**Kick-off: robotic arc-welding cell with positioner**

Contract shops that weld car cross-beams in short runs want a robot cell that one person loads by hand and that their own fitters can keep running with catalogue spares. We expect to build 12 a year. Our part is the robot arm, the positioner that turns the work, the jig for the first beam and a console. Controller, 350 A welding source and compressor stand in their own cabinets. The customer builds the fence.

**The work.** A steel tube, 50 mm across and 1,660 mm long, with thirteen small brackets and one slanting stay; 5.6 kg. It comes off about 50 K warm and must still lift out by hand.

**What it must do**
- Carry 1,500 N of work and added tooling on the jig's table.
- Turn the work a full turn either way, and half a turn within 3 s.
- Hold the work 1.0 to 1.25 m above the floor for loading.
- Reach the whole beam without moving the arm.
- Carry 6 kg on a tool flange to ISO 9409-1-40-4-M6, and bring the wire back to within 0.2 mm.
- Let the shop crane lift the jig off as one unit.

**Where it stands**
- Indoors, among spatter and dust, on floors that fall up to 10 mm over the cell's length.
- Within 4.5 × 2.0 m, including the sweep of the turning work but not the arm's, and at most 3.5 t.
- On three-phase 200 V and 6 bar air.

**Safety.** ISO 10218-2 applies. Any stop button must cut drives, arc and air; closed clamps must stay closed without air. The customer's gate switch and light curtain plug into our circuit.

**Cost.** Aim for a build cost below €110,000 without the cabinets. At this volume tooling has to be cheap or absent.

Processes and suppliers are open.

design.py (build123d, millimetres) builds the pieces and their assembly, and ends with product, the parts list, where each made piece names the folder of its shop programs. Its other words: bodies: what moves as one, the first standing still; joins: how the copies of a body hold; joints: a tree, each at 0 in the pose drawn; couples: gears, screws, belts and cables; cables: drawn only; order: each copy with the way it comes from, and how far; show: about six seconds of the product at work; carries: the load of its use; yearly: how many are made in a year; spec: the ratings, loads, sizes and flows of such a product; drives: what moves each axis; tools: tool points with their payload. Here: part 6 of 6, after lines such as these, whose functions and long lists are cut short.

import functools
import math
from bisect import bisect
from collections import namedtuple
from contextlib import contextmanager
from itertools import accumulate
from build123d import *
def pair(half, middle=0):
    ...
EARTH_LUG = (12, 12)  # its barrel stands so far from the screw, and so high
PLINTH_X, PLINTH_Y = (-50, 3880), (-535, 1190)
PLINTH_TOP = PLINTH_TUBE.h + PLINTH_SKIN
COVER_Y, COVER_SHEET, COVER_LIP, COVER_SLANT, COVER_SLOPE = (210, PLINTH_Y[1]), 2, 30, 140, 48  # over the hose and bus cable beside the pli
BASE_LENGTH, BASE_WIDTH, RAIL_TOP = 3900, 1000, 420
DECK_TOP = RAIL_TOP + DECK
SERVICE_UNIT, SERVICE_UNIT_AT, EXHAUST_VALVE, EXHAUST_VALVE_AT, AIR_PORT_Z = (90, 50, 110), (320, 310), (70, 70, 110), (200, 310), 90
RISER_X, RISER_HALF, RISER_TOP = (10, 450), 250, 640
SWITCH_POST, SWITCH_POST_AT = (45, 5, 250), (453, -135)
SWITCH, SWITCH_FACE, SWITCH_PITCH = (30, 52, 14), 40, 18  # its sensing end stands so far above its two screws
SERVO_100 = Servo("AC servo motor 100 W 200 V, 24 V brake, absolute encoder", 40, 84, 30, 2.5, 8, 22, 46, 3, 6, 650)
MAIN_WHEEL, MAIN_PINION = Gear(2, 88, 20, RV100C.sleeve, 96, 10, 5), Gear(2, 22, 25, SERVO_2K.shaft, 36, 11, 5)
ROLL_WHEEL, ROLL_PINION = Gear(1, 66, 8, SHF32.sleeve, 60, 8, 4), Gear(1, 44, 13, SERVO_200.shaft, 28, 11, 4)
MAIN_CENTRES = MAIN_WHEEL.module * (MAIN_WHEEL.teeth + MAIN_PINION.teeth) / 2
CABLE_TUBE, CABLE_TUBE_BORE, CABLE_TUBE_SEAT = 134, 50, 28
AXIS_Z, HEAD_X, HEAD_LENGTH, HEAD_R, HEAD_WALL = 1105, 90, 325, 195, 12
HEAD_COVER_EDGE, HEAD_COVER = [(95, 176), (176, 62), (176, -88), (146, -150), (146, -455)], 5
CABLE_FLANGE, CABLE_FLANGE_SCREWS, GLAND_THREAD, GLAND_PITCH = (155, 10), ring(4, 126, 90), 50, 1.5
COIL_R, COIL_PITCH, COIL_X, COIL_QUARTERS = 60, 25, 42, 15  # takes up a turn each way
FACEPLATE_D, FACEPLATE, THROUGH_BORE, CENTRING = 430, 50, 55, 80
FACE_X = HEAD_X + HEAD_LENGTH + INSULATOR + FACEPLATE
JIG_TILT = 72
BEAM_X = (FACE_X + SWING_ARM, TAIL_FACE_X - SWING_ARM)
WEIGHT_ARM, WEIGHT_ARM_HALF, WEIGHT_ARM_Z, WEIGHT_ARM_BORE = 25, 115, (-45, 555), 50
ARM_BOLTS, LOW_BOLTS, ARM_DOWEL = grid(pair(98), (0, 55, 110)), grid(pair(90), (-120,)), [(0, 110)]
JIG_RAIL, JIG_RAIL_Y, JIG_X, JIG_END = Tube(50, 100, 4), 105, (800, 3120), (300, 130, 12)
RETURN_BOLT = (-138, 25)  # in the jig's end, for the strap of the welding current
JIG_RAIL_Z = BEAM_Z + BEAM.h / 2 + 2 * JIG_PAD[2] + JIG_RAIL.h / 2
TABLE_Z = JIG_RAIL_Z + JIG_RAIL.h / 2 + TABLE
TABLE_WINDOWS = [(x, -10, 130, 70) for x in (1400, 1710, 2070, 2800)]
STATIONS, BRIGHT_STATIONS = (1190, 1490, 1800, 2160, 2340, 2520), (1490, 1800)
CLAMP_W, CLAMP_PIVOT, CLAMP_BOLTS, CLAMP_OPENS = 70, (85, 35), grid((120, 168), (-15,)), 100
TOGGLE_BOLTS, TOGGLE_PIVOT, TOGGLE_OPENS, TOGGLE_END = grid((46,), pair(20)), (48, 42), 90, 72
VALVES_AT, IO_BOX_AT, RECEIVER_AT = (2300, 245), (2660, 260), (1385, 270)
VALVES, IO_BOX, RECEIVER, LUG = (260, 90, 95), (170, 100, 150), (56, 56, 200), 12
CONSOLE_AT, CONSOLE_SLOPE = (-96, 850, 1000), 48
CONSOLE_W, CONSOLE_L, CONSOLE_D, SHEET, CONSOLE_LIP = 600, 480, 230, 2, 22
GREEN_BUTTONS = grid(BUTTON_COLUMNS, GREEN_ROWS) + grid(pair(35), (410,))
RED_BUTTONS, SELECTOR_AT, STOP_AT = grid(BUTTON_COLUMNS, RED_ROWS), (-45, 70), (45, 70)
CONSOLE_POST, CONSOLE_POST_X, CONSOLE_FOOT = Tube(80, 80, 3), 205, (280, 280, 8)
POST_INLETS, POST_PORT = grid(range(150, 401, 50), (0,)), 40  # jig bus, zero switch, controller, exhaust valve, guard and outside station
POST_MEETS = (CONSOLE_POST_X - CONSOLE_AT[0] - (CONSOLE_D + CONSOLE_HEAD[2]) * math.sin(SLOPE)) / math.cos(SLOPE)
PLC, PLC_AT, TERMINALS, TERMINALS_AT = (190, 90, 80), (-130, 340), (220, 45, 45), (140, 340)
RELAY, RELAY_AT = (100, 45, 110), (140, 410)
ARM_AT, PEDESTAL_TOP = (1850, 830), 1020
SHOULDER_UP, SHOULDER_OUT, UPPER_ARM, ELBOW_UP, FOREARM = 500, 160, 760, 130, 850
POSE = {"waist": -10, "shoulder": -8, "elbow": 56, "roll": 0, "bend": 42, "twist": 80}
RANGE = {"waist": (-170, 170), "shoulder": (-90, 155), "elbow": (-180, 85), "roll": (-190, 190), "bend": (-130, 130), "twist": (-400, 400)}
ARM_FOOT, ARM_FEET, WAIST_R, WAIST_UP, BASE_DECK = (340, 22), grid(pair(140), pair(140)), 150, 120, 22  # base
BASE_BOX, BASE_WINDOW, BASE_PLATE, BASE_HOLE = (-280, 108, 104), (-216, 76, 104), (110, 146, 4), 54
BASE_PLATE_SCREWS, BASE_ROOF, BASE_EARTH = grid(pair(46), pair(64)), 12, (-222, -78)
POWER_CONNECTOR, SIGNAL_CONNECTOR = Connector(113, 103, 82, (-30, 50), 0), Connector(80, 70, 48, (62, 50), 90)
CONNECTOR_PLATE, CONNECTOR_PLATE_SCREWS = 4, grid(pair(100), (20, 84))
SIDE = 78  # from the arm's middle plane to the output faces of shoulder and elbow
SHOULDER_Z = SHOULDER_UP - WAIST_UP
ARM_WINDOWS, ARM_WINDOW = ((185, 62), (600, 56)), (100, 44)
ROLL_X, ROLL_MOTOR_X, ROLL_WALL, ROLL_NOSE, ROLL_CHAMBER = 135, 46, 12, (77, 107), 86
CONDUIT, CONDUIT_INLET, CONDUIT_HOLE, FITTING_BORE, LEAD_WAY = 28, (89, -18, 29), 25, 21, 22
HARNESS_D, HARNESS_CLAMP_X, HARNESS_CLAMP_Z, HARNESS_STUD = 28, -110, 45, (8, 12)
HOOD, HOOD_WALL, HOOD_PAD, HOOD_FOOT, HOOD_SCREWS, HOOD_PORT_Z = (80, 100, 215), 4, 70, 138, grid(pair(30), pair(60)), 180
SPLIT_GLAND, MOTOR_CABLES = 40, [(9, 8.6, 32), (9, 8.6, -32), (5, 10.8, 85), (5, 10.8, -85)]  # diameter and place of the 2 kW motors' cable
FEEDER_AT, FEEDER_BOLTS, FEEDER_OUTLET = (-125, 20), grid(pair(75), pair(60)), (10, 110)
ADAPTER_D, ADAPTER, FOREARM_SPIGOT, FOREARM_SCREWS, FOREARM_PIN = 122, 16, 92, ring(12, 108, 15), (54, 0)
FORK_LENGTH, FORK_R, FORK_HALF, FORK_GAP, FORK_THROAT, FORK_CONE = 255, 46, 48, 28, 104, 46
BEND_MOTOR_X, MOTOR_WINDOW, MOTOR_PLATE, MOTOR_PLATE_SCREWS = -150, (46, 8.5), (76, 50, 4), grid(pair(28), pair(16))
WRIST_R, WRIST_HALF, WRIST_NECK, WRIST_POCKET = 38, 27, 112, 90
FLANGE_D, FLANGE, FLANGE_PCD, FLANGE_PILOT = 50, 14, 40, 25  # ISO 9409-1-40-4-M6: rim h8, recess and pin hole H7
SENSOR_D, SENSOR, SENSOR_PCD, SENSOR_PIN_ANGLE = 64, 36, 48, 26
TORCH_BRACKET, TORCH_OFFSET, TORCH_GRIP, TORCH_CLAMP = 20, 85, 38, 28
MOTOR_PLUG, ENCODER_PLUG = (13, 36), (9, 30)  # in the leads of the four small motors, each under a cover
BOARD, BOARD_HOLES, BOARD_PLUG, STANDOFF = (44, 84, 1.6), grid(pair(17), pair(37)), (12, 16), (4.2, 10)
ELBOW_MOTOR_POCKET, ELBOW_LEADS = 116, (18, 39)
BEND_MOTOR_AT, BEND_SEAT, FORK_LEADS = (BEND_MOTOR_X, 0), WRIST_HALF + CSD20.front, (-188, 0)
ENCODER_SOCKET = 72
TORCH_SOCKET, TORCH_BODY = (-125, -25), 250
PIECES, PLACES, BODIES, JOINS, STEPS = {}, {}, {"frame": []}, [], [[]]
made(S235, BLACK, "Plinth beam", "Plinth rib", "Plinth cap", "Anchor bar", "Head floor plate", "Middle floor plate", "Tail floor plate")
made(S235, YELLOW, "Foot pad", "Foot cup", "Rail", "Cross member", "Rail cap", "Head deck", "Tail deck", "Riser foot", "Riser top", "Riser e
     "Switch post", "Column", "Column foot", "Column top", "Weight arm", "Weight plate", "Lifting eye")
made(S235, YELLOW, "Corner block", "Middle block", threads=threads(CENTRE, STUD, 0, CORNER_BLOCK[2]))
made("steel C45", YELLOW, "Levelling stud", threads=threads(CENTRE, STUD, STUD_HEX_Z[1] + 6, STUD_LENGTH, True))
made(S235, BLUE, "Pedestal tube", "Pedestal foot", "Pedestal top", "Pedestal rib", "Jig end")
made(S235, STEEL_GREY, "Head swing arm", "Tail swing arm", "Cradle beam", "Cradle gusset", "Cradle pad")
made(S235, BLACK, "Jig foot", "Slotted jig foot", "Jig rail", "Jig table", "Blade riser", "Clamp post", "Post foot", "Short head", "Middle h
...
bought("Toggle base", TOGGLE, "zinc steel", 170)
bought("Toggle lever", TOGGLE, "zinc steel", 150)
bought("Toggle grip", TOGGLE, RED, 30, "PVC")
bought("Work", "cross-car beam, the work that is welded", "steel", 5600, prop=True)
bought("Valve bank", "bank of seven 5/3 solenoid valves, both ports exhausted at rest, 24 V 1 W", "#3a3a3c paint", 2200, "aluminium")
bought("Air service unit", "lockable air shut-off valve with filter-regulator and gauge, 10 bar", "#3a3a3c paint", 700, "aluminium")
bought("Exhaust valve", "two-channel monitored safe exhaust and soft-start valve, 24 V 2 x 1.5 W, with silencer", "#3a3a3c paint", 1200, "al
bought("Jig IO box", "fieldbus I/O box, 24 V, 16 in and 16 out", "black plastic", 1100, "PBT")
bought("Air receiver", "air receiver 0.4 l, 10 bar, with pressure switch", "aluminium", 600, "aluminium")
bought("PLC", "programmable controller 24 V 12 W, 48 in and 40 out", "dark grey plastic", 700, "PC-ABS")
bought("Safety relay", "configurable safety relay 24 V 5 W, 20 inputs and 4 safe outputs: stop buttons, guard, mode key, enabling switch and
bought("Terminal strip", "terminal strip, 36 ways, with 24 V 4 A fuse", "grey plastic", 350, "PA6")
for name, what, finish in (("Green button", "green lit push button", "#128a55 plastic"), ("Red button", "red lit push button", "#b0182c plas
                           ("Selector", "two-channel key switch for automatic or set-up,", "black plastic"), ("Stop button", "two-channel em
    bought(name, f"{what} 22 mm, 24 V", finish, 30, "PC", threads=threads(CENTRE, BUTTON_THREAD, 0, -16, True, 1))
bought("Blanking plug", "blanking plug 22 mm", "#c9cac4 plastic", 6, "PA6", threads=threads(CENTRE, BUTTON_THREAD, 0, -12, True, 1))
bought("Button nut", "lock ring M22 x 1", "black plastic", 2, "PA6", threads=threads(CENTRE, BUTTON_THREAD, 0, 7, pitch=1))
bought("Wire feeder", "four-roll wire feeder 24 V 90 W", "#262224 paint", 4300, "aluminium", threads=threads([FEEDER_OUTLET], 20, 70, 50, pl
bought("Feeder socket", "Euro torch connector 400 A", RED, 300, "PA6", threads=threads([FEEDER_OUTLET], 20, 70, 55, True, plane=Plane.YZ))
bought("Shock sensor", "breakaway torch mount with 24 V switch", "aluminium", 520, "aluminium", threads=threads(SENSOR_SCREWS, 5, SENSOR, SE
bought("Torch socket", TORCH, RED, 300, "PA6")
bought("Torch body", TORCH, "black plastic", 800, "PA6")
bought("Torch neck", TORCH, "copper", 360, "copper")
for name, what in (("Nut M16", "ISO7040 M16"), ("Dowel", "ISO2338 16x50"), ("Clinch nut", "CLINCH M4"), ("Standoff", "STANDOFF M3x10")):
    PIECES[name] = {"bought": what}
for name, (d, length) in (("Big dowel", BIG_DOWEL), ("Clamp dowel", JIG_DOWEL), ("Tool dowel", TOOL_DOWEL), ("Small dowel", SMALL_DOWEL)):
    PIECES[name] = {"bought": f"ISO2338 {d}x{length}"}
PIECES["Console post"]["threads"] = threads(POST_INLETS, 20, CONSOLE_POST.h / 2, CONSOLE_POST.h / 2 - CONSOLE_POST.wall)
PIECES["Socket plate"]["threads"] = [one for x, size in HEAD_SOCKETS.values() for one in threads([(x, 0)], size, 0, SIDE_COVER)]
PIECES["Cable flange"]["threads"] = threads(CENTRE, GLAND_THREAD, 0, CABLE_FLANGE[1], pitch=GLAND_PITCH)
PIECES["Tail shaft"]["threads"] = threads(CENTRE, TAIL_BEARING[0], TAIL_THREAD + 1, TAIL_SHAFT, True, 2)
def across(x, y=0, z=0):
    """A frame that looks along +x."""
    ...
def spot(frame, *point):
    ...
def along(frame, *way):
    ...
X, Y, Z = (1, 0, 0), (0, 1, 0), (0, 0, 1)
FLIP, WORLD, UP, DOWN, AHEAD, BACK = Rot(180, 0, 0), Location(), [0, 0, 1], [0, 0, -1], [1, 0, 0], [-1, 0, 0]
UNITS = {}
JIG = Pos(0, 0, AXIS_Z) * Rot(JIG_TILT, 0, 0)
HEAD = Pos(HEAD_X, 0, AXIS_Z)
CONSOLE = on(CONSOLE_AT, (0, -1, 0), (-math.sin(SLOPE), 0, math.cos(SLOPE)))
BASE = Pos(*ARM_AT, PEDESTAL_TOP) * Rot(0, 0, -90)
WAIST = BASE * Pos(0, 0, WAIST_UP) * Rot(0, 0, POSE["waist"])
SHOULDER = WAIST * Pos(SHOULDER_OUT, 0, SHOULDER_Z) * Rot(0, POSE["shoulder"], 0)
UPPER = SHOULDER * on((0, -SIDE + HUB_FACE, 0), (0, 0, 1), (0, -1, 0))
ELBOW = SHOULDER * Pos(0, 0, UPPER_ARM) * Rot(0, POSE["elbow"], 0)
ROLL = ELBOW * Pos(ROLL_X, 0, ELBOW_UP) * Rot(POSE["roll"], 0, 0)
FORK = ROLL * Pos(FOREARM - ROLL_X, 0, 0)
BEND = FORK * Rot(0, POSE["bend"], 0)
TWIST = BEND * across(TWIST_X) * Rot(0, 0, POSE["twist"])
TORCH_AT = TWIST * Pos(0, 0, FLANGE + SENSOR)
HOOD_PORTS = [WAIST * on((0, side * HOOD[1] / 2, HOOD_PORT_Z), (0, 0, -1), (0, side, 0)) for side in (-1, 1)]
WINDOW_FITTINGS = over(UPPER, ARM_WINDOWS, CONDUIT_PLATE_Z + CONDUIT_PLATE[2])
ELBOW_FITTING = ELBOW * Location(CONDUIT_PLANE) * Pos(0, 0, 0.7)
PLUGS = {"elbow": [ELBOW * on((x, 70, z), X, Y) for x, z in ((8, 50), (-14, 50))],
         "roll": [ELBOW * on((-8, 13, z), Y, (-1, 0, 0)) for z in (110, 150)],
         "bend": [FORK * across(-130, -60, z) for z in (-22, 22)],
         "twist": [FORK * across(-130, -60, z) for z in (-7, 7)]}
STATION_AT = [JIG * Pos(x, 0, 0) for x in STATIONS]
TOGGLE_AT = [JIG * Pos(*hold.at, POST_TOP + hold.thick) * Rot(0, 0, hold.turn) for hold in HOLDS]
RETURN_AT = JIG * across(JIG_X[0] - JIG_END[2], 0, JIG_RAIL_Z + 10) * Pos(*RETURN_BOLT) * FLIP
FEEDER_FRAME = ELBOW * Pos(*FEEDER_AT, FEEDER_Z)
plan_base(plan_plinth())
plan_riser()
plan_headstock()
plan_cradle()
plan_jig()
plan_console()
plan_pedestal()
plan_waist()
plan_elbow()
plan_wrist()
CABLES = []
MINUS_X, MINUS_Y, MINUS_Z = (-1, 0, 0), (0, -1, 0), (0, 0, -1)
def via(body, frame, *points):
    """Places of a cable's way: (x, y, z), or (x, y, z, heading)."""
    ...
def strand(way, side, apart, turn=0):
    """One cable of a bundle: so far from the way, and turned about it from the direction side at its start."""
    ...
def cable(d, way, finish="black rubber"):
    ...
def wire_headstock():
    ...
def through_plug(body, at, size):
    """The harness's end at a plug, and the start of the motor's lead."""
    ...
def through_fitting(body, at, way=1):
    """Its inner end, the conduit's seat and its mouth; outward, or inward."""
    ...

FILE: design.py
def wire_arm():
    inside = BASE_BOX[0] - CONNECTOR_PLATE + 12
    power, signal = (via("frame", BASE, (inside, *unit.at, X), (inside + 60, unit.at[0] / 2, HARNESS_CLAMP_Z)) for unit in (POWER_CONNECTOR, SIGNAL_CONNECTOR))
    waist = via("frame", BASE, *[(x, 0, HARNESS_CLAMP_Z, X) for x in pair(20, HARNESS_CLAMP_X)], (-24, 0, HARNESS_CLAMP_Z + 17), (0, 0, 105, Z), (0, 0, WAIST_UP + 10, Z))
    mouth = via("turret", WAIST, (0, 0, CABLE_TUBE, Z))
    gland = mouth + via("turret", WAIST, (0, 12, HOOD_PORT_Z - 13)) + through_fitting("turret", HOOD_PORTS[1])
    # Power to the waist and the shoulder, then their encoders
    ends = [((-20, 122, 182), (-70, 150, 198), (-106, 120, 205), (-MAIN_CENTRES, 83, 205, MINUS_Y)),
            ((24, 116, 178), (90, 132, 200), (148, 117, 250), (SHOULDER_OUT, 112, SHOULDER_Z - 83, Z)),
            ((-22, 116, 205), (-50, 132, 268), (-92, 112, 294), (-MAIN_CENTRES, ENCODER_SOCKET, 294, MINUS_Y)),
            ((26, 110, 192), (70, 160, 225), (140, 198, 265), (SHOULDER_OUT, 201, SHOULDER_Z - ENCODER_SOCKET, Z))]
    for (d, apart, turn), start, end, finish in zip(MOTOR_CABLES, (power, power, signal, signal), ends, ["orange rubber"] * 2 + ["black rubber"] * 2):
        cable(d, start + strand(waist, along(BASE, 0, 1, 0), apart, turn) + strand(gland, along(WAIST, 0, 1, 0), apart, turn) + via("turret", WAIST, *end), finish)
    cable(3, via("frame", PLACES["Battery board"][1], (*BOARD_PLUG, BOARD[2] + 7, Z), (BOARD_PLUG[0], BOARD_PLUG[1], 32)) + via("frame", BASE, (inside, *SIGNAL_CONNECTOR.at, MINUS_X)))
    cable(4, power[:1] + via("frame", BASE, (BASE_EARTH[0] - 10, BASE_EARTH[1] + 15, 52), (BASE_EARTH[0] + EARTH_LUG[0], BASE_EARTH[1], BASE_BOX[2] - BASE_ROOF - EARTH_LUG[1], Z)), "green rubber")

    lower, upper = ARM_WINDOWS
    low_loop = (through_fitting("turret", HOOD_PORTS[0]) + via("turret", WAIST, (20, -180, 196), (54, -298, 335)) + via("upper arm", UPPER, (128, 70, 178))
                + through_fitting("upper arm", WINDOW_FITTINGS[0], -1))
    high_loop = (through_fitting("upper arm", WINDOW_FITTINGS[1]) + via("upper arm", UPPER, (645, 20, 157), (712, -75, 169), (682, -147, 104))
                 + via("elbow", ELBOW, (209, -114, -9), (170, -47, -31)) + through_fitting("elbow", ELBOW_FITTING, -1))
    for loop in (low_loop, high_loop):  # each conduit runs from the seat of one fitting to that of the next
        cable(CONDUIT, loop[1:-1])
    trunk = (strand(waist + mouth, along(BASE, 0, -1, 0), 5.5) + low_loop + via("upper arm", UPPER, (lower[0] + 36, lower[1], 0, X), (400, 60, 2, X), (upper[0] - 36, upper[1], 0, X))
             + high_loop + via("elbow", ELBOW_FITTING, (0, 0, -22, MINUS_Z)))
    room = via("elbow", ELBOW, (45, -18, 68), (22, -20, 100), (-12, -28, 122), (-48, -16, ELBOW_UP), (-20, 0, ELBOW_UP, X), (ROLL_MOTOR_X, 0, ELBOW_UP, X))
    forearm = (via("forearm", ROLL, (ADAPTER, 0, 0, X))
               + via("forearm", FORK, (-FORK_LENGTH, 0, 0, X), (-215, -3, 0, X), (FORK_LEADS[0], -28, 0, MINUS_Y), (FORK_LEADS[0], -FORK_HALF, 0, MINUS_Y)))
    trunnion = lambda z: via("forearm", FORK, (-50, -66, z, X), (-16, -68, z, X)) + via("wrist", BEND, (0, -FORK_HALF - 2, z, Y), (0, -16, z, Y), (16, 0, z, X), (WRIST_NECK - SERVO_100.length, 0, z, X))
    window = lambda side: via("forearm", FORK, (-84, -58, 30 * side, (0, 0, side)), (-96, -56, 37 * side, MINUS_X), (-122, -53, 35 * side), (-138, -52, 20 * side),
                              (BEND_MOTOR_X, FORK_HALF - SERVO_100.length, 7 * side, Y))
    wrist = lambda turn: strand(room + forearm, along(ELBOW, 0, 1, 0), 3.2, turn)
    # Of each small motor, power and encoder cable: diameter, place in the conduit, the way from there to the plug, and from the plug to the motor
    leads = {"elbow": [(7, 4.8, 0, via("elbow", ELBOW, (52, 5, 66), (30, 28, 80), (ELBOW_LEADS[0] + 1.5, ELBOW_LEADS[1], 64, MINUS_Z)), via("elbow", ELBOW, (8, 124, 40, MINUS_Z))),
                       (3, 6.8, 125, via("elbow", ELBOW, (50, 3, 72), (26, 26, 80), (ELBOW_LEADS[0] - 4, ELBOW_LEADS[1], 64, MINUS_Z), (4, 52, 49)), via("elbow", ELBOW, (-10, 126, 48), (-6, 140, 34, MINUS_Z)))],
             "roll": [(5, 5.8, 180, via("elbow", ELBOW, (42, -8, 70), (25, -2, 98)), via("elbow", ELBOW, (-56, 14, 118), (-38, 25, 122, Y))),
                      (3, 6.8, 235, via("elbow", ELBOW, (44, -4, 72), (30, 10, 100), (18, 17, 135)), via("elbow", ELBOW, (-50, 17, 146), (-56, 31, 138, Y)))],
             "bend": [(4, 6.3, 72, wrist(0), window(-1)), (3, 2.4, 130, wrist(90), window(1))],
             "twist": [(4, 6.3, 288, wrist(180), trunnion(-2.5)), (3, 2.4, 230, wrist(270), trunnion(2.5))]}
    for axis, both in leads.items():
        for (d, apart, turn, way, lead), start, at, size in zip(both, (power, signal), PLUGS[axis], (MOTOR_PLUG, ENCODER_PLUG)):
            arrives, leaves = through_plug(way[-1][0], at, size)
            cable(d, start + strand(trunk, MINUS_Z, apart, turn) + way + arrives)
            cable(d, leaves + lead)


def wire_torch():
    (y, z), axis = FEEDER_OUTLET, (0, TORCH_OFFSET)
    (left, rear), floor = ARM_AT, PLINTH_TOP + 15
    slack = [(left + 700, PLINTH_Y[1] + 300, 15, MINUS_Y), (left + 700, PLINTH_Y[1] + 20, floor + 15), (left + 700, rear - 50, floor, MINUS_Y), (left + 530, rear - 220, floor, MINUS_X),
             (left + 360, rear - 50, floor, Y), (left + 290, rear + 260, 240), (left + 60, rear + 270, 560), (left - 160, rear + 235, PEDESTAL_TOP)]
    ties = [(310, 140, 68), (507, 128, 66)]
    bundle = (via("frame", WORLD, *slack) + via("turret", WAIST, (-30, -240, 200), (-7, -262, 345), (-2, -276, 496)) + via("upper arm", UPPER, *ties, (676, 101, 94))
              + via("elbow", ELBOW, (-83, -290, -44), (-138, -279, -5), (-183, -160, 34), (-215, -20, 90), (-285, 15, 150), (-298, 28, 225)))
    # Welding current, wire conduit, gas hose, and the feeder's lead
    for d, apart, turn, end in ((15, 3, 180, (-80, y, z - 30)), (8, 8.6, 0, (-105, y, z)), (6, 9, 55, (-80, y + 22, z - 15)), (6, 9, -55, (-80, y - 22, z - 15))):
        cable(d, strand(bundle, Z, apart, turn) + via("elbow", FEEDER_FRAME, (*end, X)))
    for x, side, up in ties:  # straps round link and bundle
        loop = [(-12, 0), (6, 33), (55, 41), (side - 12, up + 10), (side + 10, up + 11), (side + 14, up - 8), (117, -10), (100, -33), (55, -36), (4, -31), (-12, 0)]
        cable(3, via("upper arm", UPPER, *[(x, *at) for at in loop]), "white plastic")
    torch = (via("elbow", FEEDER_FRAME, (165, y, z, X)) + via("elbow", ELBOW, (140, 60, 325), (266, 57, 317), (381, -50, 320))
             + via("forearm", ROLL, (401, -266, 192), (537, -361, 147), (643, -318, 83)) + via("flange", TORCH_AT, (-19, 186, -242), (*axis, TORCH_SOCKET[0], Z)))
    cable(22, torch)
    cable(4, via("flange", TORCH_AT, (0, SENSOR_D / 2, -25, Y), (0, axis[1] - 24, -45, (0, 1, -1))))


POST_SOCKETS = [(CONSOLE_POST_X, CONSOLE_AT[1] + CONSOLE_POST.h / 2, PLINTH_TOP + CONSOLE_FOOT[2] + high) for high, _ in POST_INLETS]


def wire_jig():
    gland, table, beside, rear = HEAD_X - HEAD_COVER - CABLE_FLANGE[1] - 38, TABLE_Z + 8, PLINTH_X[0] - 25, PLINTH_Y[1]
    outside = via("frame", WORLD, (beside, rear - 30, 13, MINUS_Y), (beside, COVER_Y[0] + 90, 13, MINUS_Y), (beside - 3, COVER_Y[0] - 20, 28), (beside, 90, 110), (-58, 0, 320), (-52, -35, 615), (-38, -55, 900), (-18, -35, 1060), (gland, 0, AXIS_Z, X), (HEAD_X - HEAD_COVER, 0, AXIS_Z, X))
    quarters = [(COIL_X + COIL_PITCH * k / 4, math.sin(a := math.radians(45 + 90 * k)), math.cos(a)) for k in range(COIL_QUARTERS + 1)]
    coil = via("frame", HEAD, *[(x, COIL_R * s, COIL_R * (1 - c), (COIL_PITCH / COIL_R / math.tau, c, s)) for x, s, c in quarters], (HEAD_LENGTH - CABLE_TUBE, 0, 0, X))
    inside = via("jig", JIG, (FACE_X - FACEPLATE, 0, 0, X), (BEAM_X[0] + WEIGHT_ARM, 0, 0, X), (610, 0, -70), (680, 0, -205), (JIG_X[0] - 30, 0, JIG_RAIL_Z + 30, X), (JIG_X[0] + 30, 0, JIG_RAIL_Z + 30, X))
    air, bus = (strand(outside + coil + inside, MINUS_Z, 6.1, turn) for turn in (0, 180))
    (first, *_, last), post = TABLE_WINDOWS, Vector(POST_SOCKETS[0]) + (0, 22, 0)
    (outlet, near), (far, inlet) = pair(EXHAUST_VALVE[0] / 2, EXHAUST_VALVE_AT[0]), pair(SERVICE_UNIT[0] / 2, SERVICE_UNIT_AT[0])
    line, port, edge = SERVICE_UNIT_AT[1], DECK_TOP + AIR_PORT_Z, BASE_WIDTH / 2
    behind = lambda x: [(x, edge + 110, 260), (x, edge + 260, PLINTH_TOP + 7, Y), (x, rear - 10, PLINTH_TOP + 7, Y), (x, rear + 70, 60)]
    cable(12, via("frame", WORLD, (inlet, line, port, X), (inlet + 50, line + 50, port), (470, edge, DECK_TOP + 20), *behind(490), (490, rear + 170, 7, Y), (490, rear + 300, 7, Y)))
    cable(12, via("frame", WORLD, (far, line, port, MINUS_X), (near, line, port, MINUS_X)))
    cable(12, via("frame", WORLD, (outlet, line, port, MINUS_X), (outlet - 42, line + 45, port, Y), (outlet + 20, edge - 20, DECK_TOP + 50), (330, edge + 50, 400), *behind(465),
                  (380, rear + 150, 7, MINUS_X), (40, rear + 110, 7, MINUS_X)) + air
          + via("jig", JIG, (first[0] - 110, -25, -275), (first[0], first[1], table - 12), (first[0], 90, table + 12), (RECEIVER_AT[0], RECEIVER_AT[1] - 26, table + 25, Y)))
    cable(12, via("frame", WORLD, (*post, Y), (post.X + 30, post.Y + 90, 200), (post.X + 70, rear - 10, PLINTH_TOP + 16, Y), (post.X + 55, rear + 70, 75), (post.X - 50, rear + 100, 8, MINUS_X), (20, rear + 85, 12, MINUS_X)) + bus
          + via("jig", JIG, (first[0], 35, -280), (last[0] - 130, 0, -280), (last[0], last[1], table - 12), (last[0] + 25, 110, table + 40), (last[0], 200, table + 60), (IO_BOX_AT[0] + IO_BOX[0] / 2, IO_BOX_AT[1], table + 60, MINUS_X)))
    cable(15, via("jig", JIG, (BEAM_X[0] + 16, *LOW_BOLTS[0], X), (JIG_X[0] - 140, RETURN_BOLT[0], -170)) + via("jig", RETURN_AT, (0, 0, 8, MINUS_Z)))
    (x, y), valves, box_end, high = RECEIVER_AT, pair(VALVES[0] / 2, VALVES_AT[0]), IO_BOX_AT[0] - IO_BOX[0] / 2, TABLE_Z + VALVES[2] + 12
    cable(10, via("jig", JIG, (x + 26, y, -150, X), (valves[0] - 150, y, -160), (valves[0], y, table + 15, X)), "blue rubber")
    cable(8, via("jig", JIG, (valves[1], y, table + 15, X), (box_end, y, table + 15, X)))
    cable(4, via("jig", JIG, (x + 26, y, -120, X), (valves[0] - 100, y + 30, table + 15), (valves[1] + 60, y + 30, table + 15), (box_end, y, table + 40, X)))
    for k, station in enumerate(STATIONS):
        port, valve = station - CLAMP_W / 2, VALVES_AT[0] + 32 * (k - 3)
        far = abs(port - valve) > 300
        for row, end, lane, loop in ((20, 330, 385, 110), (-20, 223, 372, 190)):
            start = [(valve, VALVES_AT[1] + row, high, Z), (valve + (port - valve) / 20, 310, high + 45 - row / 2)]
            low = [((3 * valve + port) / 4, 360, -160 - row / 2 - 8 * k), (port + 110, 360, -150 - row / 2 - 8 * k)] if far else []
            cable(8, via("jig", JIG, *start, *low, (port + row / 2, lane, -30), (port + row / 2, lane, 70), (port + row / 4, (lane + end) / 2, loop), (port, end, 60, MINUS_Z)), "red rubber")
        low = [(port + 130, 320, -110 - 5 * k)] * (port + 200 < box_end - 120)
        cable(4, via("jig", JIG, (port + 10, 195, 70, Y), (port + 55, 240, 50), (port + 65, 290, -50), *low, (max(port + 110, box_end - 120), 320, -110 - 5 * k),
                     (IO_BOX_AT[0] - 40 + 20 * k, IO_BOX_AT[1] + IO_BOX[1] / 2, -110, MINUS_Y)))

def wire_console():
    floor, (x, y), (plc_x, plc_y) = SHEET - CONSOLE_D, TERMINALS_AT, PLC_AT
    post = via("frame", WORLD, (CONSOLE_POST_X, CONSOLE_AT[1], 450, Z), (CONSOLE_POST_X, CONSOLE_AT[1], 880, Z)) + via("frame", CONSOLE, (0, POST_MEETS, floor, Z), (40, POST_MEETS + 40, floor + 45))
    relay = lambda along_x: (RELAY_AT[0] + along_x, RELAY_AT[1], floor + RELAY[2], MINUS_Z)
    ends = [[(x - 80 + 20 * k, y - TERMINALS[1] / 2, floor + 25, Y)] for k in range(3)] + [[(70 + 12 * k, 330, floor + 140), relay(12 * k - 42)] for k in range(3)]
    for k, (d, (a, b, high), end) in enumerate(zip((8, 4, 8, 5, 6, 8), POST_SOCKETS, ends)):
        cable(d, via("frame", WORLD, (a, b - 6, high, MINUS_Y)) + strand(post, MINUS_Y, 9, 60 * k) + via("frame", CONSOLE, *end))
    cable(8, via("frame", CONSOLE, (x - TERMINALS[0] / 2, y, floor + 25, MINUS_X), (plc_x + PLC[0] / 2, plc_y, floor + 25, MINUS_X)))
    cable(6, via("frame", CONSOLE, (x, y + TERMINALS[1] / 2, floor + 25, Y), (x, RELAY_AT[1] - RELAY[1] / 2, floor + 25, Y)))
    for (a, b), terminal in ((SELECTOR_AT, 0), (STOP_AT, 25)):  # the two channels of the mode key and of the stop button, two cores each
        for side in (-5, 5):
            cable(4, via("frame", CONSOLE, (a + side, b, SHEET - 46, MINUS_Z), ((x + a) / 2 + side, y / 2, -95), (x + terminal + side, y, -85), relay(terminal + side)), "yellow rubber")
    buttons = GREEN_BUTTONS + RED_BUTTONS
    for k, at in enumerate(buttons):
        end = (plc_x - 85 + 9 * (k % 20), plc_y + (30 if k < 20 else -30), floor + PLC[2])
        cable(3, via("frame", CONSOLE, (*at, SHEET - 46, MINUS_Z), ((at[0] + end[0]) / 2, (at[1] + end[1]) / 2, -100), (*end, MINUS_Z)), "blue rubber")
    for row in sorted({at[1] for at in buttons}):  # the common of each row loops from button to button, and on to the terminal strip
        backs = sorted((at[0], row + 7, SHEET - 46) for at in buttons if at[1] == row)
        for a, b in zip(backs, backs[1:]):
            cable(2, via("frame", CONSOLE, (*a, MINUS_Z), ((a[0] + b[0]) / 2, row + 20, -66), (*b, Z)), "red rubber")
        cable(2, via("frame", CONSOLE, (*backs[-1], MINUS_Z), (x + 50 + row / 8, y, floor + TERMINALS[2], MINUS_Z)), "red rubber")
    switch, edge, inlet = (SWITCH_POST_AT[0] - 12, SWITCH_POST_AT[1] + 12), BASE_WIDTH / 2, POST_SOCKETS[1]
    lead = via("frame", PLACES["Zero switch"][0], (0, SWITCH_FACE - SWITCH[1], SWITCH[2] / 2, MINUS_Y)) + via("frame", WORLD, (*switch, RISER_TOP + 145, MINUS_Z))
    cable(4, lead + via("frame", WORLD, (*switch, RISER_TOP + 40, MINUS_Z), (switch[0], switch[1] + 40, RISER_TOP + 3, Y), (switch[0], RISER_HALF, RISER_TOP + 3, Y),
                 (switch[0], RISER_HALF + 70, DECK_TOP + 40), (switch[0], edge - 10, DECK_TOP + 4, Y), (switch[0], edge + 70, 250), (400, CONSOLE_AT[1], PLINTH_TOP + 12),
                 (290, inlet[1] + 90, 230), (inlet[0], inlet[1] + 12, inlet[2], MINUS_Y)))
    (a, b), top, inlet = EXHAUST_VALVE_AT, DECK_TOP + EXHAUST_VALVE[2], POST_SOCKETS[3]
    cable(5, via("frame", WORLD, (a, b, top, Z), (a + 10, b + 40, top + 45), (a + 90, edge - 10, DECK_TOP + 40), (a + 190, edge + 90, 250), (420, CONSOLE_AT[1], PLINTH_TOP + 12),
                 (310, inlet[1] + 110, 280), (inlet[0], inlet[1] + 12, inlet[2], MINUS_Y)))


wire_headstock()
wire_arm()
wire_torch()
wire_jig()
wire_console()


# ======================================================================== motion
def hinge(name, on_body, moves, frame, axis=(0, 0, 1), **more):
    return {"name": name, "type": "hinge", "on": on_body, "moves": moves, "at": spot(frame, 0, 0, 0), "axis": along(frame, *axis), **more}


def travel(axis):
    return [end - POSE[axis] for end in RANGE[axis]]


CLEAR_POSE = (0, -26, -24, 0, 16, 0)  # waist to twist: the arm is out of the jig's sweep
ALONG_BASE = {"waist": 100, "elbow": -226, "bend": 68}  # the shoulder has its whole range only when turned away from the jig, over which the controller limits it
JOINTS = [
    hinge("positioner", "frame", "jig", HEAD * across(HEAD_LENGTH), range=[-360 - JIG_TILT, 360 - JIG_TILT], after=dict(zip(POSE, CLEAR_POSE))),
    hinge("waist", "frame", "turret", WAIST, range=travel("waist")),
    hinge("shoulder", "turret", "upper arm", SHOULDER * Pos(0, -SIDE, 0), (0, 1, 0), range=travel("shoulder"), after=ALONG_BASE),
    hinge("elbow", "upper arm", "elbow", ELBOW * Pos(0, -SIDE, 0), (0, 1, 0), range=travel("elbow")),
    hinge("roll", "elbow", "forearm", ROLL, (1, 0, 0), range=travel("roll")),
    hinge("bend", "forearm", "wrist", BEND, (0, 1, 0), range=travel("bend")),  # the bare arm's range: with this torch the controller stops it at -110
    hinge("twist", "wrist", "flange", TWIST, range=travel("twist")),  # the bare arm's range: the torch cable allows about 200 each way
]
# Rated and peak N m at the joint (the lesser of the reducer's rating and what the motor gives through it), and degrees a second
RATINGS = {"positioner": (780, 2300, 120), "waist": (780, 2300, 195), "shoulder": (760, 1960, 197), "elbow": (245, 612, 205),
           "roll": (36, 98, 385), "bend": (24, 57, 375), "twist": (12, 36, 624)}
FIRST_STAGE = {"positioner": -MAIN_WHEEL.teeth / MAIN_PINION.teeth, "waist": -MAIN_WHEEL.teeth / MAIN_PINION.teeth, "roll": -ROLL_WHEEL.teeth / ROLL_PINION.teeth}
COUPLES, DRIVES = [], []
for axis, (rated, peak, speed) in RATINGS.items():
    unit = UNITS[axis]
    case, output, fast = unit["reducer"]
    first = f"{axis} input" if "wheel" in unit else f"{axis} rotor"
    JOINTS.append(hinge(first, unit["on"], first, unit["input at"] * Pos(0, 0, -unit["unit"].length)))
    COUPLES.append({"follows": first, "drive": axis, "ratio": -unit["unit"].ratio, "between": [fast, output], "unit": True})
    if "wheel" in unit:
        JOINTS.append(hinge(f"{axis} rotor", unit["on"], f"{axis} rotor", unit["rotor at"]))
        stage = {"ratio": FIRST_STAGE[axis]} if axis in FIRST_STAGE else {"belt": "Bend belt-1"}
        COUPLES.append({"follows": f"{axis} rotor", "drive": first, "between": [unit["pinion"], unit["wheel"]], **stage})
    DRIVES.append({"joint": axis, "by": unit["motor"], "rated": rated, "peak": peak, "speed": speed, "brake": True})
CLAMPS = [f"clamp {k + 1}" for k in range(len(STATIONS))]
for name, at in zip(CLAMPS, STATION_AT):
    JOINTS.append(hinge(name, "jig", name, at * Pos(0, *CLAMP_PIVOT), (-1, 0, 0), range=[0, CLAMP_OPENS]))
    DRIVES.append({"joint": name, "by": UNITS[name], "rated": 160, "peak": 160, "speed": 120, "brake": True})  # what holds it without air is its toggle lock
for k, at in enumerate(TOGGLE_AT):
    name = f"toggle {k + 1}"
    JOINTS.append(hinge(name, "jig", name, at * Pos(TOGGLE_PIVOT[0], 0, TOGGLE_PIVOT[1]), (0, 1, 0), range=[0, TOGGLE_OPENS], holds_by=UNITS[name][:2]))  # locked past centre

# At work the cell stands inside the customer's fence and arc screens.
WELD_TILT = -110
SEAMS = [((7.1, 10.7, -20.1, -27, 33.1, 75.3), (6.7, 31, -24.6, -30.3, 19.1, 83.1), (8.2, 30.9, -24.5, -29.5, 19.6, 84)),
         ((-20.9, -35.2, 21.9, 49.2, 17.2, 71.1), (2.6, 0.8, 10.1, 54.8, -21, 55.7), (4.8, 0.7, 10.4, 56.4, -21.6, 56.6))]


def arm_to(angles, seconds, **more):
    return {"move": dict(zip(POSE, angles)), "seconds": seconds, **more}


SHOW = [arm_to(CLEAR_POSE, 0.5), {"move": {"positioner": WELD_TILT}, "seconds": 1}]
for above, start, end in SEAMS:
    SHOW += [arm_to(above, 0.5), arm_to(start, 0.35), arm_to(end, 0.7, steady=True), arm_to(above, 0.35)]
SHOW += [arm_to(CLEAR_POSE, 0.4), {"move": dict.fromkeys(CLAMPS, CLAMP_OPENS), "seconds": 0.9}]

product = {
    "name": "Robotic welding cell with positioner",
    "yearly": 12,
    "pieces": PIECES,
    "bodies": BODIES,
    "joins": JOINS,
    "joints": JOINTS,
    "couples": COUPLES,
    "drives": DRIVES,
    "tools": [{"on": "Tool flange-1", "at": spot(TWIST, 0, 0, FLANGE), "payload_kg": 6}],
    "cables": CABLES,
    "order": STEPS[0],
    "show": SHOW,
    "carries": [{"on": ["Jig table-1"], "newtons": 1500}],
    "spec": {"grams": 2660000,
             "volts": 200, "mates": [["Tool flange-1", f"PCD {FLANGE_PCD}"]]},
}
